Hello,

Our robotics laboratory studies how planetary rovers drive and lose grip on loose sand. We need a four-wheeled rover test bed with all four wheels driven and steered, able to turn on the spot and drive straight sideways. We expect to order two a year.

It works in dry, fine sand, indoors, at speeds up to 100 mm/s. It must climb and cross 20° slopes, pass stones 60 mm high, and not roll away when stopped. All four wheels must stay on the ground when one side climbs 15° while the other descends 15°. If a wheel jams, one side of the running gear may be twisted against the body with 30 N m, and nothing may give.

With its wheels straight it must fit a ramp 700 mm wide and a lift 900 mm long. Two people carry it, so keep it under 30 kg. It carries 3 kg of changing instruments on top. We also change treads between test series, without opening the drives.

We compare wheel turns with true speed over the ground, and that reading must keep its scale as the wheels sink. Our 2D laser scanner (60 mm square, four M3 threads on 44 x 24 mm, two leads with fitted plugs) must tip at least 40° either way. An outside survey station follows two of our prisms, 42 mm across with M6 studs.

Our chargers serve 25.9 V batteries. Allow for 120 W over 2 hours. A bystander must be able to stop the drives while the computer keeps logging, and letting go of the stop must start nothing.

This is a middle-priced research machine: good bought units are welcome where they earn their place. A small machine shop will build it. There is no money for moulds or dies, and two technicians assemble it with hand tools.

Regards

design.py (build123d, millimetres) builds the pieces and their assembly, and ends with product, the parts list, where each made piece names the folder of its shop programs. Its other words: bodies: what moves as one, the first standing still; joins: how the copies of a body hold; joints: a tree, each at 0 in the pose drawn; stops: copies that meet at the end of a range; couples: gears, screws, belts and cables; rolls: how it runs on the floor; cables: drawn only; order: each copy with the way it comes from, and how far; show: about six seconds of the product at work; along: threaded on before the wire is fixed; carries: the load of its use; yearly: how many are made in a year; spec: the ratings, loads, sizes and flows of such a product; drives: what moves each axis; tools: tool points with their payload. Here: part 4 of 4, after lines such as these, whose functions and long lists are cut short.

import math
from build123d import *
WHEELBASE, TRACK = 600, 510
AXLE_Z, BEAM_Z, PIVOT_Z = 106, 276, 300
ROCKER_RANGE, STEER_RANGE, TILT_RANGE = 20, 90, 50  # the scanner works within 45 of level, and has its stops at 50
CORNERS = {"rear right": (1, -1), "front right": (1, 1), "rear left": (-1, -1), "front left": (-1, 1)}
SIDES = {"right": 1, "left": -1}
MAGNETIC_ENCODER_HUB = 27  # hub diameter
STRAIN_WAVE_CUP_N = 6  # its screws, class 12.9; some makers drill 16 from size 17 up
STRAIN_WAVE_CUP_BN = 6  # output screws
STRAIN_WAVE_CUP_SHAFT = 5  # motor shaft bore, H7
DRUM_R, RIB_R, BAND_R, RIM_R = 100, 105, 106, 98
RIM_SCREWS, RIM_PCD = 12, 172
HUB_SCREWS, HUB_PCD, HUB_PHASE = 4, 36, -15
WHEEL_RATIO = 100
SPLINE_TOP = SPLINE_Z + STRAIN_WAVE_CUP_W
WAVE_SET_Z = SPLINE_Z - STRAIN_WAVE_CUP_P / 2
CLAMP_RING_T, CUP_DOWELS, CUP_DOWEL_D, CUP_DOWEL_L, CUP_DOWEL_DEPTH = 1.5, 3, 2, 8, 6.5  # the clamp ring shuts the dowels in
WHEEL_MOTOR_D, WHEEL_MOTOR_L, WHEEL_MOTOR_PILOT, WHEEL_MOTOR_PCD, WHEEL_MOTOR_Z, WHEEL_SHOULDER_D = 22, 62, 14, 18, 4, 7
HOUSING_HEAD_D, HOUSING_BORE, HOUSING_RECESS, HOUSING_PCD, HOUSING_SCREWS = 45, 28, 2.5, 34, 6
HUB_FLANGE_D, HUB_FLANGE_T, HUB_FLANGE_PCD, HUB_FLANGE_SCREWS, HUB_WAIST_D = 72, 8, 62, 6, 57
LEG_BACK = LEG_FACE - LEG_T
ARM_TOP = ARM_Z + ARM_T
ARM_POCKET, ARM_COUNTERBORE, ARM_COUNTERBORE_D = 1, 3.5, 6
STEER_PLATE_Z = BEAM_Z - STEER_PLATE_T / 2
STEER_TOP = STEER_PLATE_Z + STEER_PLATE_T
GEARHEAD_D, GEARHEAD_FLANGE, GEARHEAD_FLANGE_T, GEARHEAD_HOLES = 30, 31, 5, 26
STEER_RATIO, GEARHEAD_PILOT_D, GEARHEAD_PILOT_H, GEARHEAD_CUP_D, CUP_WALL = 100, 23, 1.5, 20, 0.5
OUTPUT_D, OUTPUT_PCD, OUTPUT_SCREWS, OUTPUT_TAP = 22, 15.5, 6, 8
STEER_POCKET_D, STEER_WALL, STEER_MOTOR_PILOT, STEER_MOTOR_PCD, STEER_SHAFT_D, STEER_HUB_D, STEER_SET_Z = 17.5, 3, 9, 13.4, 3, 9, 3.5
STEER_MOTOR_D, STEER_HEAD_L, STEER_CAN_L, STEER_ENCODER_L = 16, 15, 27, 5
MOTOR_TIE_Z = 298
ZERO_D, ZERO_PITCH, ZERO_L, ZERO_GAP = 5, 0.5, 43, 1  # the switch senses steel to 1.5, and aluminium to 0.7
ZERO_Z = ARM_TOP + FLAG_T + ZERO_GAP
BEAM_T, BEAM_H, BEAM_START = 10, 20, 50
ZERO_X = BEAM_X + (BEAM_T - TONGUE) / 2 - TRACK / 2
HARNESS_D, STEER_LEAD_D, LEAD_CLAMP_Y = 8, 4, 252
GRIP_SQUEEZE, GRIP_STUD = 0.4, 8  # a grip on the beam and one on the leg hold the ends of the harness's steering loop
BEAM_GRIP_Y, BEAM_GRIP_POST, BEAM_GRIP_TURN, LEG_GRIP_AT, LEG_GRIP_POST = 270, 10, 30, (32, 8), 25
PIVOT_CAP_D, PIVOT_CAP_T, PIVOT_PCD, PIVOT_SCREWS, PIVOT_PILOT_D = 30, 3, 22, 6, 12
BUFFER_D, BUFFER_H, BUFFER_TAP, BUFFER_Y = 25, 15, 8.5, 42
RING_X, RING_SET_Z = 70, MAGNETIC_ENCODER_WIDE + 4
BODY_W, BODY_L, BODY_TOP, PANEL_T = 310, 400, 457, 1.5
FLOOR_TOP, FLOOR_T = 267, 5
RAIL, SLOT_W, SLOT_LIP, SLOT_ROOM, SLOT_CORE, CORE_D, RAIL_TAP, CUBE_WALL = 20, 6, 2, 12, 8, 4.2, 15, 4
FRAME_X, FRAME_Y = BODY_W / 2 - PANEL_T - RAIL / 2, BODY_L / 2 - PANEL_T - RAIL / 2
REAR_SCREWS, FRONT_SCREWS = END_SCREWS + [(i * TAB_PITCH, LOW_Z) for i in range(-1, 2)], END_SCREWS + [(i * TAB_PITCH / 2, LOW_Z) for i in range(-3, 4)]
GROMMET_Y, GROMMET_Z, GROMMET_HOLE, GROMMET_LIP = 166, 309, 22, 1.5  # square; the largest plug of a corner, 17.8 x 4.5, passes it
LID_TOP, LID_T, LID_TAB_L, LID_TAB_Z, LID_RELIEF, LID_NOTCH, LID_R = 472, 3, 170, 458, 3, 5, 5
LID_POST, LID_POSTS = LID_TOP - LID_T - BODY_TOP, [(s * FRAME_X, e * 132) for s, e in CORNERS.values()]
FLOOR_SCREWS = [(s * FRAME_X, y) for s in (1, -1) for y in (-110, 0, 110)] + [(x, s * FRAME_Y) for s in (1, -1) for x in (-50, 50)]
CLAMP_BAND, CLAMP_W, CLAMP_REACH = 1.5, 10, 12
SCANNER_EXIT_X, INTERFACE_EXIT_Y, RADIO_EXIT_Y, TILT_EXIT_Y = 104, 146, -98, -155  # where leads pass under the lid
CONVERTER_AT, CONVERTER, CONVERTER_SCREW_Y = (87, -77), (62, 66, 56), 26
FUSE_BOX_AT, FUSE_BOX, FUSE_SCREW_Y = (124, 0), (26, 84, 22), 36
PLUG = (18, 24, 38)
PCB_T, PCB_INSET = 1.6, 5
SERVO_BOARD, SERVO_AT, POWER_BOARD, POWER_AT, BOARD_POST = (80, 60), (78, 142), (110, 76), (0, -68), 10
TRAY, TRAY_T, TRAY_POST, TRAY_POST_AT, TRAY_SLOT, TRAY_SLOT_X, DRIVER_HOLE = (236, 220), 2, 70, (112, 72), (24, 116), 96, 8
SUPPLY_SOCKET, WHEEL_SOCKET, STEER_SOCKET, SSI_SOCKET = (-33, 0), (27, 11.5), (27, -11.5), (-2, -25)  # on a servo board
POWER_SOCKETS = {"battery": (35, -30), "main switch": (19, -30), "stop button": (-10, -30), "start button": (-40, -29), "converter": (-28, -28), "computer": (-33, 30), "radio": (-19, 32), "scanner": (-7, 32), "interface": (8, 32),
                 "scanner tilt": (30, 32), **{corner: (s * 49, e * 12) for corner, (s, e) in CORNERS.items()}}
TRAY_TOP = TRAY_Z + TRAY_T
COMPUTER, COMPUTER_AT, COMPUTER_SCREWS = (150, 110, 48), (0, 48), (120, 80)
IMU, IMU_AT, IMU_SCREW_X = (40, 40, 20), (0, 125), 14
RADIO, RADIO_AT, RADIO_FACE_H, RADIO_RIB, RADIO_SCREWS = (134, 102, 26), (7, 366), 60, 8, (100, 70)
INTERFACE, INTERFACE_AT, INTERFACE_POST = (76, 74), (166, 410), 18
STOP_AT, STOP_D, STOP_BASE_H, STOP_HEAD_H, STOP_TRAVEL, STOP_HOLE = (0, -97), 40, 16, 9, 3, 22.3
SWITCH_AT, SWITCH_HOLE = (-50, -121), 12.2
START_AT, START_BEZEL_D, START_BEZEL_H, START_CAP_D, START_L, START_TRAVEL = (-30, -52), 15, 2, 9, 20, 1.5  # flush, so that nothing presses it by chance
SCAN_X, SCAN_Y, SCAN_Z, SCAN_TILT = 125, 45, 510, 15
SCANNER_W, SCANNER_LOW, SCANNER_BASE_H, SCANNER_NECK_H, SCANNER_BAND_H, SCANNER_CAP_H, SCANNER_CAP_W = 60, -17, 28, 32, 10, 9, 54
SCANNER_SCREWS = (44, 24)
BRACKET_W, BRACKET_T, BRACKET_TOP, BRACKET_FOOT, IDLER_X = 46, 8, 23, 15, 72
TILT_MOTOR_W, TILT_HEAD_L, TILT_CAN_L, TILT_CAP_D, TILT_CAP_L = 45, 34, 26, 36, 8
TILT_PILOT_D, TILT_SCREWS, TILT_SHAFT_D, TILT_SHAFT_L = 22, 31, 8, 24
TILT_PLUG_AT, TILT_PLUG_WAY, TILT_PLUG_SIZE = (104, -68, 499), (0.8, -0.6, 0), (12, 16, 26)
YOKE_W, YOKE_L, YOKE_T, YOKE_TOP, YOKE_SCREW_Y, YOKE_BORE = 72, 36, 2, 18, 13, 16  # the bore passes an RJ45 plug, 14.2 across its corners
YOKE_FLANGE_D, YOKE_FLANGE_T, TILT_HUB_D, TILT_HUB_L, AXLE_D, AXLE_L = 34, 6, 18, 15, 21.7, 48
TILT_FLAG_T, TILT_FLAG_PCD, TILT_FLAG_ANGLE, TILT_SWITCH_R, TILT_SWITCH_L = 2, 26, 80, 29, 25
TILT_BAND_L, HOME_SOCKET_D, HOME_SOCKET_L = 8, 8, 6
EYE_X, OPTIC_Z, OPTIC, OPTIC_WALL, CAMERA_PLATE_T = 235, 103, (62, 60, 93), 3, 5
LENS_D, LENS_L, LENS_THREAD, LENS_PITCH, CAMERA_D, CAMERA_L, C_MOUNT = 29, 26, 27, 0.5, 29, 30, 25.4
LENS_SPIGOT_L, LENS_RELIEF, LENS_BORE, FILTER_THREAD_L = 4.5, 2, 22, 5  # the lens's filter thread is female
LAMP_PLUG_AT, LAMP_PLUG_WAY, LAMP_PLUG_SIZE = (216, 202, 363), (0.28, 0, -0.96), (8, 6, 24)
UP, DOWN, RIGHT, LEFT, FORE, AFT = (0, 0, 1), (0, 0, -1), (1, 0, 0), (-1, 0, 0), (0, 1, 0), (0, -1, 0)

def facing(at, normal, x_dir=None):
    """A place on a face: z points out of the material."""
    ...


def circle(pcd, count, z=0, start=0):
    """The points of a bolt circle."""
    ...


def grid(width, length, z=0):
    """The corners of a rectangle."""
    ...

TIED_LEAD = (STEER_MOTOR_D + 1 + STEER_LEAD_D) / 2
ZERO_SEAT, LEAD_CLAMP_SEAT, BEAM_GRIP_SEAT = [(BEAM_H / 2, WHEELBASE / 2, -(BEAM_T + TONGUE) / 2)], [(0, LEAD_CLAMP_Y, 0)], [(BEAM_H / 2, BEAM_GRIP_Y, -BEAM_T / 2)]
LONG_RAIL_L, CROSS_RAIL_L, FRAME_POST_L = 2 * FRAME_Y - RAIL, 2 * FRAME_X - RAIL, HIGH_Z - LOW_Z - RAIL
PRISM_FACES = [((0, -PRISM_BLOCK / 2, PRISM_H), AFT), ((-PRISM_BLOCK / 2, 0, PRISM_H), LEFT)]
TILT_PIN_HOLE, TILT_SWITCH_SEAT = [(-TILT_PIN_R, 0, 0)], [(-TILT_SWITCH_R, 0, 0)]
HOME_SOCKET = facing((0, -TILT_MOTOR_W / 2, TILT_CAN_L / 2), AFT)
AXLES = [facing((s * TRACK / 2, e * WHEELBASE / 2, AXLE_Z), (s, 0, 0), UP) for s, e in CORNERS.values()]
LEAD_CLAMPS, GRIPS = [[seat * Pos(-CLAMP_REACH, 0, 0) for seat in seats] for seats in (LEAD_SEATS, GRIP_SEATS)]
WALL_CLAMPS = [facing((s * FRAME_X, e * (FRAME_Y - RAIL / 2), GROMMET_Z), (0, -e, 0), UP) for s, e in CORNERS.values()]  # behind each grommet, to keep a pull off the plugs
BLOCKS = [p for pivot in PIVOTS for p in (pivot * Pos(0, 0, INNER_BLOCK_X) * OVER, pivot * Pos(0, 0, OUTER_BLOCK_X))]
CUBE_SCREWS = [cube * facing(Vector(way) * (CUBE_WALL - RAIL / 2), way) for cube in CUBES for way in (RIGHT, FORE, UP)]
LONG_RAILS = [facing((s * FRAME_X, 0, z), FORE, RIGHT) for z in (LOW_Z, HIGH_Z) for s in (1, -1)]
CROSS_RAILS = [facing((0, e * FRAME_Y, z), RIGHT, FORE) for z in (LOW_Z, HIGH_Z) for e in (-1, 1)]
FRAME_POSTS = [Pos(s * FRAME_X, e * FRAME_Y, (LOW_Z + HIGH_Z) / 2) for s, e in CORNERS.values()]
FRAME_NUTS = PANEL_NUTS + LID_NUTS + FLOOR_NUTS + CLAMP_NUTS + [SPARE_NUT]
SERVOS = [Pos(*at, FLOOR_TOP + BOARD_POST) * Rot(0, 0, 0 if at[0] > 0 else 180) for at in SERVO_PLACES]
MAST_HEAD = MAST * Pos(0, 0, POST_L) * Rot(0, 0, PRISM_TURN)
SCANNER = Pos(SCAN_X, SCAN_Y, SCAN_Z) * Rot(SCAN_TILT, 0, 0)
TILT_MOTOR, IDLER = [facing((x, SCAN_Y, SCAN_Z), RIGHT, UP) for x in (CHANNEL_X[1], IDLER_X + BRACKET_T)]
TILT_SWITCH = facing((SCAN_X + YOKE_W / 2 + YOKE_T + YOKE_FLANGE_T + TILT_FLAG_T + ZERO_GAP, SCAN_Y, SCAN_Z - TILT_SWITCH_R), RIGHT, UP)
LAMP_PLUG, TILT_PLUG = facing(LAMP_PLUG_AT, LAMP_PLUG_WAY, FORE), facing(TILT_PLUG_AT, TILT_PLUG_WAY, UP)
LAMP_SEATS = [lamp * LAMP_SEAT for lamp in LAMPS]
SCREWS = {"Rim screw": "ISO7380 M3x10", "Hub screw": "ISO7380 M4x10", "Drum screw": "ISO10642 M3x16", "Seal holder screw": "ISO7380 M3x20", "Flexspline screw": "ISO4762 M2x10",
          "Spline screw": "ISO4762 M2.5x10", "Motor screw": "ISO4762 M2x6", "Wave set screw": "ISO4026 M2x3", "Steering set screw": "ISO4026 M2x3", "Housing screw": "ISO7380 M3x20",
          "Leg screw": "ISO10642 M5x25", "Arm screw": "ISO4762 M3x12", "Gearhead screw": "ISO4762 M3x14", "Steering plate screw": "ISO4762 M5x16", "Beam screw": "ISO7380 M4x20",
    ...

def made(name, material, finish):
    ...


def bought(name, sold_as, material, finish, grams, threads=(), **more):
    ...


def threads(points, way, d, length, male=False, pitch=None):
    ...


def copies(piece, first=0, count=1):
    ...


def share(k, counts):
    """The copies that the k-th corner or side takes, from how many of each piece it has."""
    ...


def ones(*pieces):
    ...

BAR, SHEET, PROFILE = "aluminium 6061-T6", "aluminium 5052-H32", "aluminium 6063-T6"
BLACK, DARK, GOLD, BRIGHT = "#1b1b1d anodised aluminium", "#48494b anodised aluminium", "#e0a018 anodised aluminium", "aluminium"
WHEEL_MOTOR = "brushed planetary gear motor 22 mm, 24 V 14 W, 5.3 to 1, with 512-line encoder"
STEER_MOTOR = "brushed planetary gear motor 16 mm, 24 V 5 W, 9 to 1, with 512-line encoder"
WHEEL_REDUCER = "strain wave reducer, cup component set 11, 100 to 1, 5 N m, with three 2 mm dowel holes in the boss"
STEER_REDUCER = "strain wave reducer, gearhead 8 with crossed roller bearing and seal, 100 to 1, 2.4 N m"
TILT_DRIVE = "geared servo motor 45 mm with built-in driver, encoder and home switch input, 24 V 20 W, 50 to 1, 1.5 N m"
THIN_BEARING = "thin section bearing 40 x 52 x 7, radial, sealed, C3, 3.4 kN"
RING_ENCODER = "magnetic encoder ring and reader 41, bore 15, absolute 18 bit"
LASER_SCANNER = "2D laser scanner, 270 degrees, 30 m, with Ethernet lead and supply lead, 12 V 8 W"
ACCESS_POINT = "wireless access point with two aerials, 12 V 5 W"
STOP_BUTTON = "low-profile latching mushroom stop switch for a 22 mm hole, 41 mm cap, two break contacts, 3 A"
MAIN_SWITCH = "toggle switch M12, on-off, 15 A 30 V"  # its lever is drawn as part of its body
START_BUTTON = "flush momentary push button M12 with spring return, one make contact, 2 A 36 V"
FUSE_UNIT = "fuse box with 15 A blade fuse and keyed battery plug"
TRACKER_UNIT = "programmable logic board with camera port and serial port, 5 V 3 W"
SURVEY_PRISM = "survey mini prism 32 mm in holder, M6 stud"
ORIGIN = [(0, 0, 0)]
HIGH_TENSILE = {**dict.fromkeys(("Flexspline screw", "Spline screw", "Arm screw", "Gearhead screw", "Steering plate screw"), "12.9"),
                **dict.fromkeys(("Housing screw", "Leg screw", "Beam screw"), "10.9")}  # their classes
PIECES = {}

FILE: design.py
for entry in [
    *[made(n, BAR, BLACK) for n in ("Leg", "Steering arm", "Steering plate", "Rocker beam", "Rocker plate", "Prism block", "Camera plate", "Hanger")],
    *[made(n, BAR, BRIGHT) for n in ("Tie rod", "Hub drum", "Output hub", "Seal holder", "Motor housing", "Motor carrier", "Bearing spacer", "Outer spacer", "Pivot cap", "Pivot block",
                                     "Pinion block", "Stop lever", "Reader post", "Tilt bracket", "Tilt hub")],
    *[made(n, PROFILE, BRIGHT) for n in ("Long rail", "Cross rail", "Frame post", "Prism post", "Scanner base")],
    *[made(n, SHEET, GOLD) for n in ("Right panel", "Left panel", "Rear panel", "Front panel", "Skirt", "Lid")],
    *[made(n, SHEET, BRIGHT) for n in ("Floor", "Tray", "Scanner yoke", "Lamp bracket")],
    *[made(n, SHEET, DARK) for n in ("Outer disc", "Inner disc", "Hub cap")],
    *[made(n, SHEET, BLACK) for n in ("Battery cradle", "Lens retainer")],
    made("Pivot shaft", "stainless steel 420", "blackened steel"),  # both from bar sold quenched and tempered, 600 MPa yield
    made("Cross shaft", "stainless steel 420", "stainless steel"),
    made("Seal sleeve", "stainless steel 420", "ground steel"),
    made("Zero flag", "stainless steel 430", "blackened steel"),
    made("Felt ring", "felt", "dark grey felt"),
    *[made(n, "stainless steel 304", "stainless steel") for n in ("Clamp ring", "Shaft end washer")],
    made("Battery pad", "foam", "black rubber"),  # EPDM sponge, squeezed by a third
    made("Tread half", "PA12", "#e8e6de plastic"),
    made("Optical housing", "PA12", "black plastic"),
    made("Cable axle", "acetal (POM)", "black plastic"),
    made("Servo board", "FR4", "green plastic"),
    made("Power board", "FR4", "green plastic"),
    made("Interface board", "FR4", "#d8c040 plastic"),
    made("Lamp board", "FR4", "white plastic"),
    made("Tilt flag", "stainless steel 430", "blackened steel"),
    *[{name: {"bought": f"{size} {HIGH_TENSILE[name]} zinc flake", "finish": "zinc steel"} if name in HIGH_TENSILE else {"bought": size, "finish": "stainless steel"}} for name, size in SCREWS.items()],
    {"Pivot screw": {"bought": SCREWS["Pivot screw"], "finish": "blackened steel"}},  # class 12.9
    {"Camera plate screw": {"bought": "TAPPING 2.9x13"}, "Housing tapping screw": {"bought": "TAPPING 2.9x9.5"}, "Lamp nut": {"bought": "ISO10511 M3"}, "Gusset nut": {"bought": "ISO10511 M4"},
     "Zero switch nut": {"bought": "ISO4035 M5x0.5"}, "Tilt switch nut": {"bought": "ISO4035 M5x0.5"}, "Dowel": {"bought": "ISO2338 4x10"}, "Tilt stop pin": {"bought": "ISO2338 5x22"}, "Lens ring": {"bought": "ORING 45x2.5"},
     "Pivot bearing outer": {"bought": "BEARING 6002"}, "Pivot bearing inner": {"bought": "BEARING 6002"}},
    bought("Corner cube", "three-way corner cube for 20 x 20 profile", "aluminium", BRIGHT, 11),
    bought("Gusset", "die-cast corner bracket for 20 x 20 profile", "aluminium", "dark grey paint", 6),
    bought("Slot nut", "T-slot nut with sprung ball for 20 x 20 profile, slot 6, M4", "stainless steel", "stainless steel", 2.5, threads([(0, 0, -0.5)], DOWN, 4, 4.9)),
    bought("Grommet", "square rubber grommet for a 22 mm hole in a 1.5 mm panel, 19 mm clear", "rubber", "black rubber", 1.2, flexible=True),
    bought("Floor bush", "rubber cable bush for a 22 mm hole in 5 mm plate", "rubber", "black rubber", 2),
    bought("Leg bush", "slit rubber cable bush for an 8 mm cable and a 16 mm hole in 7 mm plate", "rubber", "black rubber", 2.4),
    bought("Cable tie", "cable tie 3.6 x 140, nylon, 180 N", "pa66", "natural white nylon", 0.71, flexible=True),
    bought("Harness clamp", "nylon loop clamp for a 12 mm bundle", "pa6", "black plastic", 1.2),
    bought("Harness grip", "cushioned steel loop clamp for an 8 mm cable", "stainless steel", "black rubber", 3),
    bought("Lead clamp", "nylon loop clamp for a 4 mm cable", "pa6", "black plastic", 0.6),
    bought("Cable clamp", "nylon loop clamp for a 6 mm cable", "pa6", "black plastic", 0.7),
    bought("Large cable clamp", "nylon loop clamp for an 8 mm cable", "pa6", "black plastic", 0.8),
    bought("Lamp plug", "two-pole inline plug and socket with latch, 3 A", "pa6", "black plastic", 1.5),
    bought("Tilt lead plug", "four-pole inline plug and socket with latch, 5 A", "pa6", "white plastic", 5),
    bought("Key", "parallel key DIN6885 A 5 x 5 x 20, steel C45", "steel C45", "bright steel", 3.71),
    bought("Side gear", "mitre gear, module 2, 24 teeth, bore 15 with keyway, hardened", "steel", "blackened steel", 175),
    bought("Pinion", "mitre gear, module 2, 24 teeth, bore 16, hardened", "steel", "blackened steel", 170),
    bought("Pinion bush", "flanged sintered bronze bush 10 x 16 x 25", "bronze", "bronze", 24),
    bought("Pinion shim", "shim ring 10 x 16 x 0.5, steel, DIN 988", "steel strip, cold rolled", "steel", 0.48),
    bought("Flexspline dowel", "hardened dowel pin 2 m6 x 8, steel, ISO 8734", "hardened steel, 60 HRC", "ground steel", 0.2),
    bought("Buffer", "rubber stop buffer 25 x 15, M6 tapped, 900 N", "rubber on a steel plate", "black rubber", 15, threads(ORIGIN, UP, 6, BUFFER_TAP)),
    bought("Encoder ring", RING_ENCODER, "mild steel S235", "blackened steel", 112.5,
           threads([(MAGNETIC_ENCODER_HUB / 2, 0, RING_SET_Z)], LEFT, 4, 6) + threads([(0, MAGNETIC_ENCODER_HUB / 2, RING_SET_Z)], AFT, 4, 6)),
    bought("Encoder reader", RING_ENCODER, "zinc die casting", "zinc", 32),
    bought("Zero switch", "inductive proximity switch M5 x 0.5, flush, 1.5 mm, NPN, 10 to 30 V", "stainless steel", "stainless steel", 5, threads(ORIGIN, UP, ZERO_D, ZERO_L, True, ZERO_PITCH)),
    bought("Tilt switch", "short inductive proximity switch M5 x 0.5, flush, 1.5 mm, NPN, 10 to 30 V", "stainless steel", "stainless steel", 3, threads(ORIGIN, UP, ZERO_D, TILT_SWITCH_L, True, ZERO_PITCH)),
    bought("Steering motor head", STEER_MOTOR, "steel", "blackened steel", 20, threads(circle(STEER_MOTOR_PCD, 3), UP, 2, 4.5)),
    bought("Steering motor", STEER_MOTOR, "steel", "bright steel", 26),
    bought("Steering encoder", STEER_MOTOR, "plastic", "dark grey plastic", 3),
    bought("Steering motor shaft", STEER_MOTOR, "steel", "bright steel", 1),
    bought("Steering gearhead", STEER_REDUCER, "steel", BRIGHT, 58, threads(grid(GEARHEAD_HOLES, GEARHEAD_HOLES), DOWN, 3, GEARHEAD_FLANGE_T)),
    bought("Steering output", STEER_REDUCER, "steel", "bright steel", 40, threads(circle(OUTPUT_PCD, OUTPUT_SCREWS, ARM_TOP - ARM_POCKET - STEER_PLATE_Z), UP, 3, OUTPUT_TAP)),
    bought("Steering wave generator", STEER_REDUCER, "steel", "bright steel", 10, threads([(STEER_HUB_D / 2, 0, -STEER_SET_Z)], LEFT, 2, 3)),
    bought("Wheel motor", WHEEL_MOTOR, "steel", "blackened steel", 125, threads(circle(WHEEL_MOTOR_PCD, 3), DOWN, 2, 4.5)),
    bought("Wheel motor shaft", WHEEL_MOTOR, "steel", "bright steel", 3),
    bought("Circular spline", WHEEL_REDUCER, "cast iron", "grey steel", 25),
    bought("Flexspline", WHEEL_REDUCER, "alloy steel", "bright steel", 10, flexible=True),
    bought("Wave generator", WHEEL_REDUCER, "bearing steel", "bright steel", 15,
           threads([(0, -STRAIN_WAVE_CUP_SHAFT / 2, SPLINE_TOP - WAVE_SET_Z)], AFT, 2, 3.75) + threads([(STRAIN_WAVE_CUP_SHAFT / 2, 0, SPLINE_TOP - WAVE_SET_Z)], RIGHT, 2, 3.75)),
    bought("Wheel bearing inner", THIN_BEARING, "bearing steel", "ground steel", 17),
    bought("Wheel bearing outer", THIN_BEARING, "bearing steel", "ground steel", 15),
    bought("Wheel seal", "rotary shaft seal 45 x 55 x 7, type AS with dust lip, nbr", "rubber", "black rubber", 9),
    bought("Battery", "lithium-ion battery pack 25.9 V 14 Ah, 28 cells 18650, with protection board and thermistor", "plastic", "black plastic", 1750),
    bought("Converter", "sealed DC-DC converter, 24 V to 12 V, 8 A", "aluminium", BRIGHT, 340, threads([(0, s * CONVERTER_SCREW_Y, 0) for s in (-1, 1)], UP, 4, 8)),
    bought("Fuse box", FUSE_UNIT, "plastic", "black plastic", 60, threads([(0, s * FUSE_SCREW_Y, 0) for s in (-1, 1)], UP, 4, 8)),
    bought("Battery plug", FUSE_UNIT, "plastic", "white plastic", 14),
    bought("Computer", "fanless computer with RS-485, two Ethernet ports and 24 V digital inputs, 12 V 15 W", "aluminium", "dark grey paint", 950, threads(grid(*COMPUTER_SCREWS), UP, 4, 8)),
    bought("Inertial sensor", "inertial measurement unit, USB, 5 V 0.5 W", "aluminium", "orange paint", 50, threads([(s * IMU_SCREW_X, 0, 0) for s in (-1, 1)], UP, 4, 8)),
    bought("Servo standoff", "male-female hexagon standoff M3 x 10 + 5, brass", "brass", "brass", 2, threads(ORIGIN, DOWN, 3, FLOOR_T, True) + threads([(0, 0, BOARD_POST)], DOWN, 3, 7.5)),
    bought("Stack standoff", "male-female hexagon standoff M3 x 18 + 6, brass", "brass", "brass", 4, threads(ORIGIN, DOWN, 3, 6, True) + threads([(0, 0, INTERFACE_POST)], DOWN, 3, 7.5)),
    bought("Tray standoff", "male-female hexagon standoff M4 x 70 + 5, brass", "brass", "brass", 24, threads(ORIGIN, DOWN, 4, FLOOR_T, True) + threads([(0, 0, TRAY_POST)], DOWN, 4, 10)),
    bought("Lid standoff", "male-female hexagon standoff M4 x 12 + 5, 8 across flats, stainless", "stainless steel", "stainless steel", 5, threads(ORIGIN, DOWN, 4, 5, True) + threads([(0, 0, LID_POST)], DOWN, 4, 10)),
    *[bought(name, f"male-female hexagon standoff M4 x {length} + {GRIP_STUD}, stainless, black", "stainless steel", "blackened steel", grams,
             threads(ORIGIN, DOWN, 4, GRIP_STUD, True) + threads([(0, 0, length)], DOWN, 4, depth))
      for name, length, depth, grams in (("Beam standoff", BEAM_GRIP_POST, 8, 3), ("Leg standoff", LEG_GRIP_POST, 10, 8))],
    bought("Board spacer", "hexagon standoff M3 x 10, tapped through, brass", "brass", "brass", 2, threads(ORIGIN, UP, 3, BOARD_POST)),
    bought("Tracker board", TRACKER_UNIT, "FR4", "#e0d050 plastic", 45),
    bought("Tracker chip", TRACKER_UNIT, "plastic", "#6a6a20 plastic", 2),
    bought("Tracker socket", TRACKER_UNIT, "plastic", "black plastic", 5),
    bought("Supply module", "DC-DC module with heat sink, 12 V to 5 V, 1 A", "aluminium", BLACK, 22),
    bought("Radio case", ACCESS_POINT, "plastic", "#b8bcc0 plastic", 240, threads(grid(*RADIO_SCREWS), UP, 3, 7)),
    bought("Radio cover", ACCESS_POINT, "plastic", "#9fc0cc plastic", 18),
    bought("Radio sockets", ACCESS_POINT, "plastic", "black plastic", 2),
    bought("Aerial", ACCESS_POINT, "plastic", "#d0d0d0 plastic", 8),
    bought("Stop button body", STOP_BUTTON, "plastic", "black plastic", 40, threads(ORIGIN, DOWN, 22, 22, True, 1.5)),
    bought("Stop button head", STOP_BUTTON, "plastic", "red plastic", 12),
    bought("Stop button nut", STOP_BUTTON, "plastic", "grey plastic", 3, threads(ORIGIN, UP, 22, 6, pitch=1.5)),
    bought("Main switch", MAIN_SWITCH, "brass", "chrome", 18, threads(ORIGIN, DOWN, 12, 9, True, 0.75)),
    bought("Main switch nut", MAIN_SWITCH, "brass", "chrome", 1, threads(ORIGIN, UP, 12, 2.5, pitch=0.75)),
    bought("Start button body", START_BUTTON, "brass", "chrome", 7, threads(ORIGIN, DOWN, 12, 14, True, 0.75)),
    bought("Start button cap", START_BUTTON, "plastic", "green plastic", 0.6),
    bought("Start button nut", START_BUTTON, "brass", "chrome", 1, threads(ORIGIN, UP, 12, 2.5, pitch=0.75)),
    bought("Prism holder", SURVEY_PRISM, "aluminium", BLACK, 45, threads(ORIGIN, DOWN, 6, 5.5, True)),
    bought("Prism glass", SURVEY_PRISM, "glass", "#2a2d33 glass", 27),
    bought("Tilt gearhead", TILT_DRIVE, "aluminium", "#8c8c90 paint", 260, threads(grid(TILT_SCREWS, TILT_SCREWS), UP, 3, 6)),
    bought("Tilt motor", TILT_DRIVE, "steel", "black paint", 240),
    bought("Tilt motor cover", TILT_DRIVE, "aluminium", BRIGHT, 2),
    bought("Tilt motor plug", TILT_DRIVE, "plastic", "black plastic", 4),
    bought("Tilt shaft", TILT_DRIVE, "steel", "bright steel", 14),
    bought("Scanner body", LASER_SCANNER, "plastic", "black plastic", 175, threads(grid(*SCANNER_SCREWS, SCANNER_LOW), UP, 3, 6)),
    bought("Scanner band", LASER_SCANNER, "plastic", "#e86a14 plastic", 18),
    bought("Scanner cap", LASER_SCANNER, "plastic", "black plastic", 17),
    bought("Asphere", "aspheric lens 50 mm, 90.8 mm focal length", "glass", "clear", 30),
    bought("Camera lens", "C-mount lens 12 mm with M27 x 0.5 filter thread", "aluminium", BLACK, 45, threads(ORIGIN, UP, LENS_THREAD, FILTER_THREAD_L, pitch=LENS_PITCH) + threads([(0, 0, LENS_L)], UP, C_MOUNT, 4, True, 0.794)),
    bought("Camera", "CCD camera with C-mount on a locking back-focus ring (1 mm each way), 30 frames a second, 12 V 2 W", "aluminium", BLACK, 45, threads(ORIGIN, UP, C_MOUNT, 6, pitch=0.794)),
]:
    PIECES.update(entry)
PIECES["Rocker beam"]["threads"] = threads(ZERO_SEAT, LEFT, ZERO_D, BEAM_H, pitch=ZERO_PITCH)
PIECES["Tilt bracket"]["threads"] = threads(TILT_SWITCH_SEAT, DOWN, ZERO_D, BRACKET_T, pitch=ZERO_PITCH)
PIECES["Camera plate"]["threads"] = threads([(0, 0, LENS_RELIEF)], UP, LENS_THREAD, LENS_SPIGOT_L - LENS_RELIEF, True, LENS_PITCH)


def put(names, way=None, travel=40):
    names = [names] if isinstance(names, str) else names
    return {"put": names, **({"from": list(way), "travel": travel} if way else {})}


def group(name, *steps_):
    return {"group": name, "steps": list(steps_)}


def hinge(name, base, at, axis, limit=None, **more):
    return {"name": name, "type": "hinge", "on": base, "moves": name, "at": list(at), "axis": list(axis), **({"range": [-limit, limit]} if limit else {}), **more}


def way_of(place):
    return tuple(round(v, 4) for v in place.z_axis.direction)


def back(way):
    return tuple(-v for v in way)


def cable(d, finish, *runs):
    """Each run is a body and its points. The cable passes an Axis along it, and a plain point along the mean direction of the legs before and after it."""
    marks = [(body, p) for body, *ps in runs for p in ps]
    points = [p.position if isinstance(p, Axis) else Vector(p) for _, p in marks]
    legs = [Vector(), *[(b - a).normalized() for a, b in zip(points, points[1:])], Vector()]
    ways = [p.direction if isinstance(p, Axis) else legs[i] + legs[i + 1] for i, (_, p) in enumerate(marks)]
    return {"d": d, "finish": finish, "through": [[body, list(p), [round(v, 3) for v in way.normalized()]] for (body, _), p, way in zip(marks, points, ways)]}


def twin(d, shift, *runs):
    """A red and a black core side by side."""
    return [cable(d, finish, *[(body, *[Vector(p) + Vector(shift) * side * d / 2 for p in ps]) for body, *ps in runs]) for finish, side in ((RED_LEAD, 1), (BLACK_LEAD, -1))]


GREY_SLEEVE, BLACK_LEAD, RED_LEAD, WHITE_LEAD = "#a4a6ac plastic", "black rubber", "#a02028 plastic", "#dcdcdc plastic"
BODIES = {"body": []}
JOINS = [[f"Dowel-{i + 1}", "Floor-1", "press"] for i in range(12)] + [["Supply module-1", "Interface board-1", "solder"], ["Battery pad-1", "Floor-1", "glue"]]
JOINS += [[part, "Tracker board-1", "solder"] for part in ("Tracker socket-1", *copies("Tracker chip", 0, 2))]
JOINTS, COUPLES, STOPS, DRIVES, CABLES, ORDER = [], [], [], [], [], []
PIVOT = (0, 0, PIVOT_Z)

# Frame and floor
RAILS = {f"{piece}-{i + 1}": place for piece, places in (("Long rail", LONG_RAILS), ("Cross rail", CROSS_RAILS), ("Frame post", FRAME_POSTS)) for i, place in enumerate(places)}
for name, rail in RAILS.items():
    seats = [(rail.inverse() * nut).position for nut in FRAME_NUTS]
    ORDER += [group(name, put(name), put([f"Slot nut-{i + 1}" for i, p in enumerate(seats) if math.hypot(p.X, p.Y) < RAIL / 2 + 0.1], way_of(rail), LONG_RAIL_L))]
ORDER += [put("@Long rail-1"), put(copies("Corner cube", 0, 2), RIGHT), put("@Cross rail-1", LEFT), put("@Cross rail-2", LEFT), put(copies("Corner cube", 2, 2), LEFT), put("@Long rail-2", LEFT),
          *[put("@" + name, UP) for name in copies("Frame post", 0, 4)], put(copies("Corner cube", 4, 4), UP), *[put("@" + name, UP) for name in copies("Long rail", 2, 2) + copies("Cross rail", 2, 2)],
          *[put([f"Cube screw-{i + 1}" for i, p in enumerate(CUBE_SCREWS) if way_of(p) == way], way) for way in (RIGHT, LEFT, FORE, AFT, UP, DOWN)],
          put("Floor-1", DOWN), put(copies("Floor screw", 0, len(FLOOR_SCREWS)), DOWN), put(copies("Dowel", 0, 8), UP), put(copies("Buffer", 0, 4), UP), put(copies("Buffer screw", 0, 4), DOWN)]

# Half shafts and differential; the mitre gears' teeth are brushed with a tacky EP grease once they are shimmed
for k, (side, s) in enumerate(SIDES.items()):
    rocker, inward = f"{side} rocker", (-s, 0, 0)
    one = lambda piece: f"{piece}-{k + 1}"
    pair = lambda piece: copies(piece, 2 * k, 2)
    BODIES[rocker] = share(k, {**ones("Pivot shaft", "Stop lever", "Lever set screw", "Side gear", "Shaft end washer", "Shaft end screw", "Rocker plate", "Pivot cap"),
                               "Key": 2, "Pivot bearing inner": 2, "Pivot screw": PIVOT_SCREWS})
    JOINTS += [hinge(rocker, "body", PIVOT, RIGHT, ROCKER_RANGE, holds_by="load")]  # it has no drive: the ground under its two wheels sets it
    STOPS += [{"joint": rocker, "at": at, "between": [one("Stop lever"), buffer]} for at, buffer in zip((ROCKER_RANGE, -ROCKER_RANGE), pair("Buffer"))]
    for i in range(2):
        JOINS += [[pair("Pivot bearing outer")[i], pair("Pivot block")[i], "press"]]
        ORDER += [group(pair("Pivot block")[i], put(pair("Pivot block")[i]), put([pair("Pivot bearing outer")[i], pair("Pivot bearing inner")[i]], way_of(BLOCKS[2 * k + i]), 15))]
    ring = [put("Encoder ring-1", inward, 80), put("Ring set screw-1", UP, 15), put("Ring set screw-2", AFT, 15)] if s > 0 else []
    ORDER += [group(f"{side} half shaft", put(one("Pivot shaft")), put("@" + pair("Pivot block")[1], inward, 130), put(pair("Key")[1], UP, 15), put(one("Stop lever"), inward, 110),
                    put(one("Lever set screw"), UP, 15), *ring, put("@" + pair("Pivot block")[0], inward, 50), put(pair("Key")[0], UP, 15), put(one("Side gear"), inward),
                    put(one("Shaft end washer"), inward, 10), put(one("Shaft end screw"), inward, 25)),
              {"put": [f"@{side} half shaft"], "path": [[0, 0, 70], [s * 160, 0, 0]]}]
for k, (end, e) in enumerate((("front", 1), ("rear", -1))):
    pinion, bush = f"Pinion-{k + 1}", f"Pinion bush-{k + 1}"
    BODIES[f"{end} pinion"] = [pinion, bush]
    JOINS += [[bush, pinion, "press"]]
    JOINTS += [hinge(f"{end} pinion", "body", PIVOT, (0, e, 0))]
    COUPLES += [{"follows": f"{end} pinion", "drive": "right rocker", "ratio": -1, "between": [pinion, "Side gear-1"]}]
    ORDER += [group(f"{end} gear", put(pinion), put(bush, (0, e, 0), 30))]
COUPLES += [{"follows": "left rocker", "drive": "rear pinion", "ratio": 1, "between": ["Side gear-2", "Pinion-2"]}]  # the front pinion drives it as well
ORDER += [group("cross shaft", put("Cross shaft-1"), put("@front gear", FORE, 45), put("Pinion shim-1", FORE, 20), put("Pinion block-1", FORE, 20), put("Cross shaft set screw-1", UP, 20)), put("@cross shaft", FORE, 90),
          put("@rear gear", AFT, 45), put("Pinion shim-2", AFT, 20), put("Pinion block-2", AFT, 20), put("Cross shaft set screw-2", UP, 20)]
ORDER += [group("reader", put("Reader post-1"), put("Encoder reader-1", RIGHT, 15), put(copies("Reader screw", 0, 2), RIGHT, 20)), put("@reader", FORE, 30),
          put(copies("Block screw", 0, 14), DOWN), put(copies("Dowel", 8, 4), DOWN)]
BODIES["right rocker"] += ["Encoder ring-1", *copies("Ring set screw", 0, 2)]

# Supply and electronics
ORDER += [put("Converter-1", DOWN), put(["Fuse box-1", "Battery plug-1"], DOWN), put(copies("Box screw", 0, 4), UP), put("Inertial sensor-1", UP), put(copies("Sensor screw", 0, 2), DOWN),
          put(copies("Servo standoff", 0, 16), UP), put(copies("Servo board", 0, 4), UP), put(copies("Board screw", 0, 16), UP), put(copies("Tray standoff", 0, 4), UP),
          group("tray", put("Tray-1"), put("Computer-1", UP), put(copies("Tray screw", 4, 4), DOWN), put(copies("Board spacer", 0, 4), UP), put(copies("Board screw", 20, 4), DOWN),
                put("Power board-1", UP), put(copies("Board screw", 16, 4), UP)),
          put("@tray", UP, 150), put(copies("Tray screw", 0, 4), UP),
          put("Floor bush-1", DOWN, 15), put("Battery pad-1", DOWN), put("Battery-1", DOWN), put("Battery cradle-1", DOWN, 70), put("Skirt-1", DOWN), put(copies("Belly screw", 0, 7), DOWN)]

# Panels
for k, clamp in enumerate(WALL_CLAMPS):
    ORDER += [put(f"Harness clamp-{k + 1}", way_of(clamp), 15), put(f"Clamp screw-{k + 5}", way_of(clamp), 15)]

ORDER += [group("right side", put("Right panel-1"), put(copies("Board spacer", 4, 6), RIGHT), put(copies("Stack screw", 0, 6), LEFT)),
          {"put": ["@right side"], "path": [[10, 0, 0], [0, 0, 60]]}, put(copies("Panel screw", 0, 6), RIGHT, 15),
          {"put": ["Left panel-1"], "path": [[-10, 0, 0], [0, 0, 60]]}, put(copies("Panel screw", 6, 6), LEFT, 15),
          group("rear end", put("Rear panel-1"), put(["Radio case-1", "Radio cover-1", "Radio sockets-1", *copies("Aerial", 0, 2)], AFT), put(copies("Radio screw", 0, 4), FORE)),
          put("@rear end", AFT), put(copies("Panel screw", 12, 7), AFT, 15), put("Front panel-1", FORE), put(copies("Panel screw", 19, len(FRONT_SCREWS)), FORE, 15),
          put(copies("Grommet", 0, 2), RIGHT, 10), put(copies("Grommet", 2, 2), LEFT, 10),
          put(["Tracker board-1", "Tracker socket-1", *copies("Tracker chip", 0, 2)], RIGHT), put(copies("Stack standoff", 0, 4) + copies("Stack screw", 10, 2), RIGHT),
          group("interface", put("Interface board-1"), put("Supply module-1", RIGHT)), put("@interface", RIGHT), put(copies("Stack screw", 6, 4), RIGHT)]

# Ground camera
BODIES["right rocker"] += share(0, {**ones("Hanger", "Optical housing", "Asphere", "Lens ring", "Lens retainer", "Camera plate", "Camera lens", "Camera"), "Hanger screw": 2, "Optics screw": 2,
                                    "Camera plate screw": 4, "Housing tapping screw": 8, "Lamp bracket": 2, "Lamp board": 2, "Lamp screw": 4, "Lamp nut": 4})
for k, seat in enumerate(LAMP_SEATS):
    ORDER += [group(f"lamp {k + 1}", put(f"Lamp bracket-{k + 1}"), put(f"Lamp board-{k + 1}", way_of(seat), 15), put(copies("Lamp screw", 2 * k, 2), back(way_of(seat)), 15),
                    put(copies("Lamp nut", 2 * k, 2), way_of(seat), 10))]
ORDER += [group("ground camera", put("Optical housing-1"), put("Asphere-1", DOWN, 20), put("Lens ring-1", DOWN, 10), put("Lens retainer-1", DOWN), put(copies("Housing tapping screw", 0, 4), DOWN),
                put("Camera plate-1", UP), put(copies("Camera plate screw", 0, 4), UP), put("Camera lens-1", UP), put("Camera-1", UP), put("Hanger-1", UP, 60), put(copies("Optics screw", 0, 2), FORE),
                put("@lamp 1", RIGHT), put(copies("Housing tapping screw", 4, 2), RIGHT), put("@lamp 2", LEFT), put(copies("Housing tapping screw", 6, 2), LEFT))]

# Corners
for k, (corner, (s, e)) in enumerate(CORNERS.items()):
    rocker, out, inward = f"{corner.split()[1]} rocker", (s, 0, 0), (-s, 0, 0)
    steer, steer_rotor, wheel, wheel_rotor = (f"{corner} {part}" for part in ("steering", "steering rotor", "wheel", "wheel rotor"))
    one = lambda piece: f"{piece}-{k + 1}"
    some = lambda piece, count: copies(piece, k * count, count)
    bearing = lambda i: [some("Wheel bearing inner", 2)[i], some("Wheel bearing outer", 2)[i]]
    steer_motor = share(k, ones("Steering motor head", "Steering motor", "Steering encoder"))
    beam_grip, leg_grip = [[one(post), f"Harness grip-{k + 1 + 4 * i}", f"Harness screw-{k + 5 + 4 * i}"] for i, post in enumerate(("Beam standoff", "Leg standoff"))]
    centre = tuple(AXLES[k].position)
    BODIES[rocker] += steer_motor + copies("Motor screw", 12 + 3 * k, 3) + share(k, {**ones("Rocker beam", "Zero switch", "Zero switch nut", "Steering plate", "Steering gearhead", "Lead clamp", "Harness screw", "Cable tie"),
                                                                                   "Beam screw": 2, "Steering plate screw": 2, "Gearhead screw": 4}) + beam_grip
    BODIES[steer_rotor] = share(k, ones("Steering motor shaft", "Steering wave generator", "Steering set screw"))
    BODIES[steer] = share(k, {**ones("Steering output", "Steering arm", "Zero flag", "Leg", "Leg bush", "Felt ring", "Motor housing", "Motor carrier", "Wheel motor", "Circular spline", "Bearing spacer", "Seal sleeve"),
                              "Arm screw": OUTPUT_SCREWS, "Flag screw": 2, "Leg screw": 2, "Housing screw": HOUSING_SCREWS, "Motor screw": 3, "Spline screw": STRAIN_WAVE_CUP_N, "Wheel bearing inner": 2}) + leg_grip
    BODIES[wheel_rotor] = share(k, {**ones("Wheel motor shaft", "Wave generator"), "Wave set screw": 2})
    BODIES[wheel] = share(k, {**ones("Flexspline", "Clamp ring", "Output hub", "Hub drum", "Outer spacer", "Seal holder", "Wheel seal", "Inner disc", "Outer disc", "Hub cap"), "Wheel bearing outer": 2, "Tread half": 2,
                              "Flexspline screw": STRAIN_WAVE_CUP_BN, "Flexspline dowel": CUP_DOWELS, "Drum screw": HUB_FLANGE_SCREWS, "Seal holder screw": HUB_FLANGE_SCREWS, "Tie rod": RIM_SCREWS,
                              "Rim screw": 2 * RIM_SCREWS, "Hub screw": HUB_SCREWS})
    JOINS += [[one("Felt ring"), one("Leg"), "glue"], [one("Wheel seal"), one("Seal holder"), "press"], [one("Cable tie"), one("Steering motor"), "tie"]]
    JOINS += [[ring, one("Hub drum"), "press"] for ring in some("Wheel bearing outer", 2)] + [[dowel, one("Output hub"), "press"] for dowel in some("Flexspline dowel", CUP_DOWELS)]
    JOINTS += [hinge(steer, rocker, (*centre[:2], ARM_TOP), UP, STEER_RANGE), hinge(steer_rotor, rocker, (*centre[:2], STEER_TOP), UP),
               hinge(wheel, steer, centre, LEFT), hinge(wheel_rotor, steer, centre, LEFT)]
    COUPLES += [{"follows": steer_rotor, "drive": steer, "ratio": -STEER_RATIO, "between": [one("Steering wave generator"), one("Steering output")], "unit": True},
                {"follows": wheel_rotor, "drive": wheel, "ratio": -WHEEL_RATIO, "between": [one("Wave generator"), one("Flexspline")], "unit": True}]
    DRIVES += [{"joint": steer, "by": [one("Steering motor head"), one("Steering motor shaft")], "rated": 2.4, "peak": 4.8, "speed": 30},
               {"joint": wheel, "by": [one("Wheel motor"), one("Wheel motor shaft")], "rated": 5, "peak": 10, "speed": 90}]
    # The wheel's cup set comes dry: its teeth, the wave generator's bearing and the inside of the cup take 3 g of its maker's strain-wave grease
    # In the wheel the cup is meshed with the circular spline first; the wave generator goes in last, turned slowly by its motor
    ORDER += [group(f"{corner} leg", put(one("Leg")), put(one("Leg bush"), inward, 15), put(one("Felt ring"), out, 10)),
              group(f"{corner} motor", put(one("Motor carrier")), put([one("Wheel motor"), one("Wheel motor shaft")], inward, 90), put(some("Motor screw", 3), out, 20),
                    put(one("Wave generator"), out, 20), put(some("Wave set screw", 2)[0], UP, 15), put(some("Wave set screw", 2)[1], (0, -s, 0), 15)),
              group(f"{corner} housing", put(one("Motor housing")), put(one("Circular spline"), out, 20), put(some("Spline screw", STRAIN_WAVE_CUP_N), out, 20)),
              group(f"{corner} output", put(one("Output hub")), put(some("Flexspline dowel", CUP_DOWELS), inward, 15), put(one("Flexspline"), inward), put(one("Clamp ring"), inward),
                    put(some("Flexspline screw", STRAIN_WAVE_CUP_BN), inward)),
              group(f"{corner} seal", put(one("Seal holder")), put(one("Wheel seal"), inward, 15)),
              group(f"{corner} arm", put(one("Steering arm")), put(one("Zero flag"), UP, 10), put(some("Flag screw", 2), UP, 15)),
              group(f"{corner} steering unit", put(one("Steering plate")), put([*steer_motor, one("Steering motor shaft")], UP), put(copies("Motor screw", 12 + 3 * k, 3), DOWN, 20),
                    put(one("Steering wave generator"), DOWN, 20), put(one("Steering set screw"), inward, 25), put([one("Steering gearhead"), one("Steering output")], DOWN, 20),
                    put(some("Gearhead screw", 4), UP, 20), put(f"@{corner} arm", DOWN), put(some("Arm screw", OUTPUT_SCREWS), DOWN, 20)),
              group(f"{corner} drive", put(one("Hub drum")), put(bearing(0), inward, 60), put(one("Outer spacer"), inward, 50), put(one("Bearing spacer"), inward, 50), put(bearing(1), inward, 20),
                    put(f"@{corner} housing", out, 110), put(one("Seal sleeve"), inward, 30), put(f"@{corner} seal", inward, 30), put(one("Inner disc"), inward, 20),
                    put(some("Seal holder screw", HUB_FLANGE_SCREWS), inward, 30), put(f"@{corner} output", out), put(some("Drum screw", HUB_FLANGE_SCREWS), out, 25),
                    put(some("Tie rod", RIM_SCREWS), out), put(some("Rim screw", 2 * RIM_SCREWS)[:RIM_SCREWS], inward, 15), put(some("Tread half", 2)[0], out, 120), put(some("Tread half", 2)[1], out, 70),
                    put(one("Outer disc"), out, 20), put(some("Rim screw", 2 * RIM_SCREWS)[RIM_SCREWS:], out, 15), put(one("Hub cap"), out, 10), put(some("Hub screw", HUB_SCREWS), out, 20),
                    put(f"@{corner} motor", inward, 90), put(f"@{corner} leg", inward, 20), put(some("Housing screw", HOUSING_SCREWS), inward, 30), put(f"@{corner} steering unit", UP), put(some("Leg screw", 2), UP),
                    put(one("Rocker beam"), inward), put(some("Steering plate screw", 2), inward, 25), put(one("Zero switch"), UP, 50), put(one("Zero switch nut"), UP, 15),
                    *[put(part, inward, 15) for part in leg_grip], *[put(part, UP, 15) for part in beam_grip],
                    put(one("Lead clamp"), out, 15), put(one("Harness screw"), out, 15), {"put": [one("Cable tie")], "in_place": "tied"})]

# Rockers
for k, (side, s) in enumerate(SIDES.items()):
    out = (s, 0, 0)
    camera = [put("@ground camera", DOWN), put(copies("Hanger screw", 0, 2), LEFT, 30)] if s > 0 else []
    ORDER += [group(f"{side} rocker set", put(f"Rocker plate-{k + 1}"), *camera), put(f"@{side} rocker set", out), put(f"Pivot cap-{k + 1}", out, 15), put(copies("Pivot screw", k * PIVOT_SCREWS, PIVOT_SCREWS), out, 30),
              put(f"@rear {side} drive", out), put(f"@front {side} drive", out), put(copies("Beam screw", 4 * k, 4), out, 30)]

# Lid
BODIES["scanner tilt"] = share(0, {**ones("Tilt shaft", "Tilt hub", "Tilt set screw", "Tilt flag", "Scanner yoke", "Cable axle", "Scanner body", "Scanner band", "Scanner cap"),
                                   "Tilt flag screw": 2, "Yoke screw": 4, "Scanner screw": 4})
TILT_ENDS = [s * TILT_RANGE - SCAN_TILT for s in (-1, 1)]
JOINS += [["Tilt stop pin-1", "Tilt bracket-1", "press"]]
JOINTS += [{**hinge("scanner tilt", "body", SCANNER.position, RIGHT), "range": TILT_ENDS}]
STOPS += [{"joint": "scanner tilt", "at": at, "between": ["Tilt flag-1", "Tilt stop pin-1"]} for at in TILT_ENDS]
DRIVES += [{"joint": "scanner tilt", "by": ["Tilt gearhead-1", "Tilt shaft-1"], "rated": 1.5, "peak": 3, "speed": 60}]
for button, parts, at, travel in (("stop button", ["Stop button head-1", "Stop button body-1"], (*STOP_AT, LID_TOP + STOP_BASE_H), STOP_TRAVEL),
                                  ("start button", ["Start button cap-1", "Start button body-1"], (*START_AT, LID_TOP), START_TRAVEL)):  # latch and springs are inside them
    BODIES[button] = parts[:1]
    JOINTS += [{"name": button, "type": "slide", "on": "body", "moves": button, "at": list(at), "axis": list(DOWN), "range": [0, travel], "holds_by": parts}]
    STOPS += [{"joint": button, "at": end, "between": parts} for end in (0, travel)]
ORDER += [group("yoke", put("Scanner yoke-1"), put("Cable axle-1", LEFT), put(copies("Yoke screw", 2, 2), RIGHT, 15), put("Tilt hub-1", RIGHT), put(copies("Yoke screw", 0, 2), LEFT, 15),
                put("Tilt flag-1", RIGHT, 15), put(copies("Tilt flag screw", 0, 2), RIGHT, 15),
                put(["Scanner body-1", "Scanner band-1", "Scanner cap-1"], way_of(SCANNER)), put(copies("Scanner screw", 0, 4), back(way_of(SCANNER)), 15)),
          group("tilt unit", put("Tilt bracket-1"), put("Tilt stop pin-1", LEFT, 15), put(["Tilt gearhead-1", "Tilt motor-1", "Tilt motor cover-1", "Tilt motor plug-1", "Tilt shaft-1"], RIGHT), put(copies("Tilt motor screw", 0, 4), LEFT, 20),
                put("@yoke", LEFT), put("Tilt set screw-1", way_of(SCANNER), 15), put("Tilt switch-1", RIGHT, 20), put("Tilt switch nut-1", RIGHT, 15),
                put("Tilt bracket-2", LEFT, 50), put("Scanner base-1", DOWN), put(copies("Bracket screw", 0, 4), DOWN, 20)),
          group("mast", put("Prism post-1"), put(f"Slot nut-{len(FRAME_NUTS) + 1}", DOWN, 25), put("Gusset-1", LEFT), put("Gusset screw-1", LEFT, 25), put("Prism block-1", UP), put("Prism block screw-1", UP, 50),
                *[put([f"Prism holder-{i + 1}", f"Prism glass-{i + 1}"], way_of(MAST_HEAD * facing(*face)), 20) for i, face in enumerate(PRISM_FACES)]),
          group("lid", put("Lid-1"), put(["Stop button body-1", "Stop button head-1"], UP, 50), put("Stop button nut-1", DOWN, 50), put("Main switch-1", UP), put("Main switch nut-1", DOWN),
                put(["Start button body-1", "Start button cap-1"], UP), put("Start button nut-1", DOWN),
                put("@mast", UP), put("Post screw-1", DOWN), put("Gusset bolt-1", UP, 20), put("Gusset nut-1", DOWN), put("@tilt unit", UP), put(copies("Base screw", 0, 4), DOWN)),
          put(copies("Cable clamp", 0, 2) + copies("Large cable clamp", 0, 2), UP, 15), put(copies("Clamp screw", 0, 4), UP, 15), put(copies("Lid standoff", 0, 4), UP, 15),
          put("@lid", UP, 60), put(copies("Lid screw", 0, 4), UP, 15), put(["Lamp plug-1", "Tilt lead plug-1"], UP, 20)]

# Rails
#   25.9 V, 15 A fuse (11.6 A at the peak of all loads): battery > fuse box > power board > main switch.
#   25.9 V motor rail, 9.6 A peak: the power board's 16 A relay, then its soft-start transistor > four servo boards and tilt drive, each by a 2.6 A resettable fuse.
#     One contact of the stop button holds the relay and the other the transistor; either cuts the drives, and two inputs of the computer tell if one has stuck.
#     The relay holds itself from its own contact, through a 0.14 A resettable fuse and the stop button's lead; the transistor's contact carries 0.15 mA.
#     When the relay drops it puts a resistor across this rail, which brakes the motors, and each servo board sees the rail fall and clears its commands.
#     Releasing the stop button starts nothing. Only a fresh press of the start button, fed through 10k, pulls the relay in; it is needed after switch-on too.
#   12 V, 8 A: converter, fed ahead of the relay by a 6.3 A fuse > power board > a resettable fuse each for computer (2.6 A), radio (0.75 A), scanner, interface board and the servo boards' logic (1.1 A).
#   5 V: each servo board's regulator (encoders), which keeps its counts through a stop; the interface board's module (tracker); the computer's USB (inertial sensor).
# Loads
#   Wheel motor (held to 1.65 A) and its encoder: first bridge of the corner's servo board, by the grey harness.
#   Steering motor (held to 0.5 A), its encoder and the zero switch (12 V): second bridge, by the black lead. At switch-on the flag tells which way to turn to the zero.
#   Tilt drive (1 A peak): its own driver, by the pale loop. Tilt switch (10 mA): the drive's home input, by the short black lead; after every start the drive turns to the flag's edge.
#   Rocker encoder: SSI port of the front right servo board; the other three ports are spare.
#   Scanner (0.7 A): power board, by the thin lead; its Ethernet lead goes to the computer, as does the radio's.
#   Lamps (2 x 40 mA): switch on the interface board, by the red and black pair. Camera: tracker board and interface board, by two black leads.
#   Servo boards, tilt drive and tracker (through the interface board) share an RS-485 bus with the computer, in their supply cables. There are no friction brakes and no fans.
# A cable of several cores is drawn as one, and ends at its keyed plug
POWER_TOP = TRAY_TOP + BOARD_POST + PCB_T
socket = lambda k, at, height: (SERVOS[k] * Pos(*at, PCB_T + height)).position
outlet = lambda name: [Vector(POWER_AT) + POWER_SOCKETS[name] + (0, 0, POWER_TOP + height) for height in (26, 8)]
for k, (corner, (s, e)) in enumerate(CORNERS.items()):
    rocker, steer = f"{corner.split()[1]} rocker", f"{corner} steering"
    mirrored = lambda x, y, z: (s * x, e * y, z)
    run = lambda body, *points: (body, *[mirrored(*p) for p in points])
    heading = lambda body, point, way: (body, Axis(mirrored(*point), mirrored(*way)))
    plugged = lambda at, rise: ("body", socket(k, at, 6), socket(k, at, rise))
    clamped = lambda body, clamp, d, way: (body, *[Axis((0, way * y, CLAMP_BAND + d / 2), (0, way, 0)).located(clamp) for y in (-CLAMP_W / 2, CLAMP_W / 2)])
    through_wall = lambda z: [(x, FRAME_Y - RAIL / 2 - CLAMP_BAND - (HARNESS_D + STEER_LEAD_D) / 2, GROMMET_Z + z) for x in (128, FRAME_X, 160)]
    axle_y, leg_x, gripped = WHEELBASE / 2, LEG_BACK + TRACK / 2, HARNESS_D - GRIP_SQUEEZE
    # The harness's steering loop hangs free between two grips, 225 long on a span of 200 at the most; it leaves the beam from above and clears beam, arm, leg and wheel through the whole range
    CABLES += [cable(HARNESS_D, GREY_SLEEVE, plugged(WHEEL_SOCKET, 22), run("body", *through_wall(STEER_LEAD_D / 2), (186, 168, 290)),
                     run(rocker, (196, 166, 252), (222, 168, 221), (256, 182, 216), (274, 212, 238), (277, 240, 272), (266, 262, 295)), clamped(rocker, GRIPS[k], gripped, -s * e),
                     heading(rocker, (220, 292, 302), (-0.87, 0.5, 0)), heading(steer, (142, 310 + 3 * s * e, 194), (0.25, -0.2, -1)), clamped(steer, GRIPS[k + 4], gripped, -1),
                     heading(steer, (164.5, axle_y + 2.5 * s * e, 114), (1, -0.2 * s * e, -1)), heading(steer, (leg_x - 2, axle_y, AXLE_Z), RIGHT), run(steer, (WHEEL_MOTOR_Z - WHEEL_MOTOR_L + TRACK / 2, axle_y, AXLE_Z))),
               cable(STEER_LEAD_D, BLACK_LEAD, plugged(STEER_SOCKET, 16), run("body", *through_wall(-HARNESS_D / 2), (176, 164, 288)),
                     run(rocker, (186, 160, 256), (216, 160, 232), (248, 180, 231), (256, 206, 247), (247, 232, 256)), clamped(rocker, LEAD_CLAMPS[k], STEER_LEAD_D, -s * e),
                     run(rocker, (249, 279, 280)), heading(rocker, (TRACK / 2, axle_y - TIED_LEAD, MOTOR_TIE_Z), UP), run(rocker, (TRACK / 2, axle_y - TIED_LEAD, 312), (TRACK / 2, axle_y - STEER_MOTOR_D / 2, 325))),
               cable(3, WHITE_LEAD, heading(rocker, (TRACK / 2 + ZERO_X, axle_y, ZERO_Z + ZERO_L), UP),
                     run(rocker, (237, 308, 304), (252, 319, 305), (271, 313, 301), (279, 285, 295), (284, 266, 278), (283, 274, 260), (279, 290, 266), (273, 290, 288), (263, 290, 306), (TRACK / 2 + 5, axle_y - STEER_MOTOR_D / 2 + 2, 325))),
               cable(5, BLACK_LEAD, ("body", socket(k, SUPPLY_SOCKET, 8)), run("body", (52, 130, 310), (82, 70, 323), (TRAY_SLOT_X - 6, 26, 339)),
                     ("body", (s * 86, -16 + 12 * e, 372), (s * 66, -50 + 12 * e, 390), *outlet(corner)))]
PORT = (COMPUTER_AT[1] + COMPUTER[1] / 2 - 6, TRAY_TOP + 18)
UNDER_LID = BODY_TOP + CLAMP_BAND + 3
LAMP_PLUG_END, TILT_PLUG_END = [(plug * Pos(0, 0, size[2])).position for plug, size in ((LAMP_PLUG, LAMP_PLUG_SIZE), (TILT_PLUG, TILT_PLUG_SIZE))]
from_scanner = lambda d: [("scanner tilt", (SCAN_X - SCANNER_W / 2, SCAN_Y + d, SCAN_Z), (SCAN_X - YOKE_W / 2 - YOKE_T - AXLE_L, SCAN_Y + d, SCAN_Z)),
                          ("body", (10, 52 + d, 506), (-10 + d, 110, 486), (d, 170, 478), (50 + d, 198 - d, 478), (88, 224 + d, 472), *[(SCANNER_EXIT_X + d, y, UNDER_LID + 1) for y in (208, FRAME_Y, 168)])]
CABLES += [
    *twin(3, UP, ("body", (10, 5, 232), (20, 30, 230), (70, 30, 226), (95, -6, 214), (FUSE_BOX_AT[0] - PLUG[0] / 2, -20, 212))),
    *twin(3, RIGHT, ("body", (FUSE_BOX_AT[0] - FUSE_BOX[0] / 2, 30, 250), (96, 44, 243), (84, 64, 247), (82, 70, FLOOR_TOP), (84, 60, 305), (TRAY_SLOT_X - 2, 8, 339), (90, -50, 385), (56, -98, 396), *outlet("battery"))),
    cable(6, BLACK_LEAD, ("body", (80, -44, 236), (78, -10, 238), (70, 46, 238), (74, 70, FLOOR_TOP), (76, 56, 312), (TRAY_SLOT_X + 5, -8, 341), (96, -58, 398), (20, -124, 404), (-20, -106, 396), *outlet("converter"))),
    cable(4.5, BLACK_LEAD, ("body", (-33, COMPUTER_AT[1] - COMPUTER[1] / 2, 372), (-33, -16, 378), (-33, -28, 386), *outlet("computer"))),
    # These three hang in loops, so that the lid can be lifted and stood aside
    cable(4, BLACK_LEAD, ("body", (*STOP_AT, LID_TOP - 42), (0, -112, 414), (-6, -156, 400), (-8, -172, 350), (-10, -154, 312), (-10, -130, 336), (-10, -114, 380), *outlet("stop button"))),
    cable(3, BLACK_LEAD, ("body", (*START_AT, LID_TOP - START_L), (-33, -60, 432), (-52, -100, 416), (-66, -150, 396), (-62, -172, 350), (-50, -156, 314), (-42, -132, 336), (-40, -114, 380), *outlet("start button"))),
    *twin(3, RIGHT, ("body", (*SWITCH_AT, LID_TOP - 22), (-42, -136, 424), (0, -176, 396), (14, -180, 344), (16, -156, 306), (19, -132, 334), (19, -116, 380), *outlet("main switch"))),
    cable(3, BLACK_LEAD, ("body", (0, 125, FLOOR_TOP + IMU[2]), (0, 130, 320), (0, 124, 350), (0, *PORT))),
    cable(4.5, BLACK_LEAD, ("body", (75, 49.6, PIVOT_Z), (68, 72, 303), (72, 104, 300), socket(1, SSI_SOCKET, 6))),
    cable(8, WHITE_LEAD, ("body", (195, SCAN_Y - TILT_MOTOR_W / 2 - 14, SCAN_Z + 6), (202, -22, 506), (202, -48, 466), (199, -34, 420), (195, 2, 399), (194, 20, 422), (195, 4, 464), (178, -8, 496),
                          (128, -12, 505), (90, -28, 502), (88, -54, 499), TILT_PLUG_AT)),
    cable(8, WHITE_LEAD, ("body", TILT_PLUG_END, (156, -106, 492), (184, -136, 478), (168, TILT_EXIT_Y, UNDER_LID + 1), (FRAME_X, TILT_EXIT_Y, UNDER_LID + 1),
                          (132, TILT_EXIT_Y, UNDER_LID + 1), (112, TILT_EXIT_Y + 3, 451), (88, -126, 436), (62, -76, 426), *outlet("scanner tilt"))),
    cable(3, BLACK_LEAD, ("body", Axis((0, 0, TILT_SWITCH_L), UP).located(TILT_SWITCH), Axis((226, 74, 480), (0.4, 1, 0)), Axis((233, 90, 495), (0.2, 0, 1)),
                          Axis((0, 0, HOME_SOCKET_L), DOWN).located(TILT_MOTOR * Pos(0, 0, TILT_HEAD_L) * HOME_SOCKET))),
    cable(5, BLACK_LEAD, *from_scanner(-1.5), ("body", (70, 140, 400), (48, 122, 362), (48, *PORT))),
    cable(3, BLACK_LEAD, *from_scanner(2.5), ("body", (70, 110, 432), (8, -8, 412), *outlet("scanner"))),
    cable(3, WHITE_LEAD, ("body", (75.5, -214, 356), (96, -228, 348), (84, -252, 326), (24, -250, 288), (-40, -240, 272), (-74, -236, 300), (-48, -236, 366), (20, -236, 410), (84, -232, 422), (124, -218, 392),
                          (168, -198, 345), (178, -160, 300), (170, -110, 305), (164, -98, 360), (165, -98, 446), (157, RADIO_EXIT_Y + 1.5, UNDER_LID), (FRAME_X, RADIO_EXIT_Y + 1.5, UNDER_LID),
                          (128, RADIO_EXIT_Y + 1.5, UNDER_LID), (80, 20, 420), (40, 124, 385), (24, 118, 360), (24, *PORT))),
    cable(3, BLACK_LEAD, ("body", (75.5, -210, 352), (92, -210, 334), (130, -212, 330), (166, -196, 342), (170, -130, 340), (161, -103, 372), (163, -101, 446), (157, RADIO_EXIT_Y - 1.5, UNDER_LID),
                          (FRAME_X, RADIO_EXIT_Y - 1.5, UNDER_LID), (128, RADIO_EXIT_Y - 1.5, UNDER_LID), (60, -50, 436), (-8, -40, 410), *outlet("radio"))),
    # The interface board's lead turns back under the lid in a rearward loop, no tighter than three diameters
    cable(6, BLACK_LEAD, ("body", Axis((190, 150, 441), RIGHT), (207, 144, 445), (213, 130, 452), (206, 116, 458), (191, 111, 461), (175, 118, UNDER_LID), (160, 139, UNDER_LID),
                          Axis((FRAME_X, INTERFACE_EXIT_Y, UNDER_LID), LEFT), (126, 141, UNDER_LID), (108, 118, 453), (90, 60, 430), (30, -20, 406), *outlet("interface"))),
    cable(4, BLACK_LEAD, ("body", (178.6, 90, 400), (192, 80, 390), (186, 40, 350), (176, -10, 318), (180, -26, 280)),
          ("right rocker", (200, -30, 246), (216, -26, 242), (EYE_X - 8, -12, 243))),
    cable(3, BLACK_LEAD, ("body", (190, 196, 380), (200, 184, 360), (203, 161, 317), (205, 142, 290)), ("right rocker", (210, 111, 250), (224, 62, 222), (236, 32, 226), (EYE_X + 3, 14, 238))),
    cable(3, BLACK_LEAD, ("body", (192, 152, 380), (199, 152, 372), (188, 150, 361), (175, 148, 368), (168.1, 148, 380))),
    *twin(1.6, FORE, ("body", (190, 196, 440), (200, 197, 428), (207, 200, 398), LAMP_PLUG_AT)),
    *twin(1.6, FORE, ("body", LAMP_PLUG_END, (230, 205, 320)), ("right rocker", (246, 208, 280), (250, 196, 246), (250, 150, 232), (250, 90, 230), (258, 36, 212), (274, 12, 208), (288, 34, 208), (296, 46, 186),
                                                          (298, 42, 156), (298, 22, 128), (297, -12, 116), (292, -31, 106), (285, -24, 96))),
    *twin(1.6, UP, ("right rocker", (284, -24, 96), (279, -33, 106), (276, -18, 122), (275, 14, 123), (268, 38, 117), (EYE_X, 42, 112), (194, 38, 104), (185, 24, 96))),
]

SPOT_TURN = round(math.degrees(math.atan(WHEELBASE / TRACK)))
steering = lambda angle: {f"{corner} steering": angle(s, e) for corner, (s, e) in CORNERS.items()}
product = {
    "name": "Four-wheel-steered planetary rover test bed",
    "yearly": 2,
    "pieces": PIECES,
    "bodies": BODIES,
    "joins": JOINS,
    "joints": JOINTS,
    "stops": STOPS,
    "couples": COUPLES,
    "drives": DRIVES,
    "rolls": {"along": list(FORE), "wheels": [[f"{corner} wheel", *copies("Tread half", 2 * k, 2)] for k, corner in enumerate(CORNERS)]},
    "tools": [{"on": "Lid-1", "at": [-70, 50, LID_TOP], "payload_kg": 3}],  # instruments go on the free part of the lid
    "cables": CABLES,
    "order": ORDER,
    "show": [{"move": {"roll": 400, "scanner tilt": -50}, "seconds": 2},
             {"move": {**steering(lambda s, e: s * e * SPOT_TURN), "scanner tilt": 25}, "seconds": 1.2},
             {"move": {**steering(lambda s, e: STEER_RANGE), "scanner tilt": -25}, "seconds": 1.2},
             {"move": {**steering(lambda s, e: 0), "scanner tilt": 0}, "seconds": 1},
             {"move": {"roll": 0}, "seconds": 1.5}],
    "carries": [{"on": ["Lid-1"], "newtons": 30}],
    "spec": {"size": [WHEELBASE + 2 * BAND_R, None, None], "grams": 24000, "volts": 25.9, "watts": 120, "run_hours": 2, "loads": [{"joint": "right rocker", "newton_metres": 30}]},
}
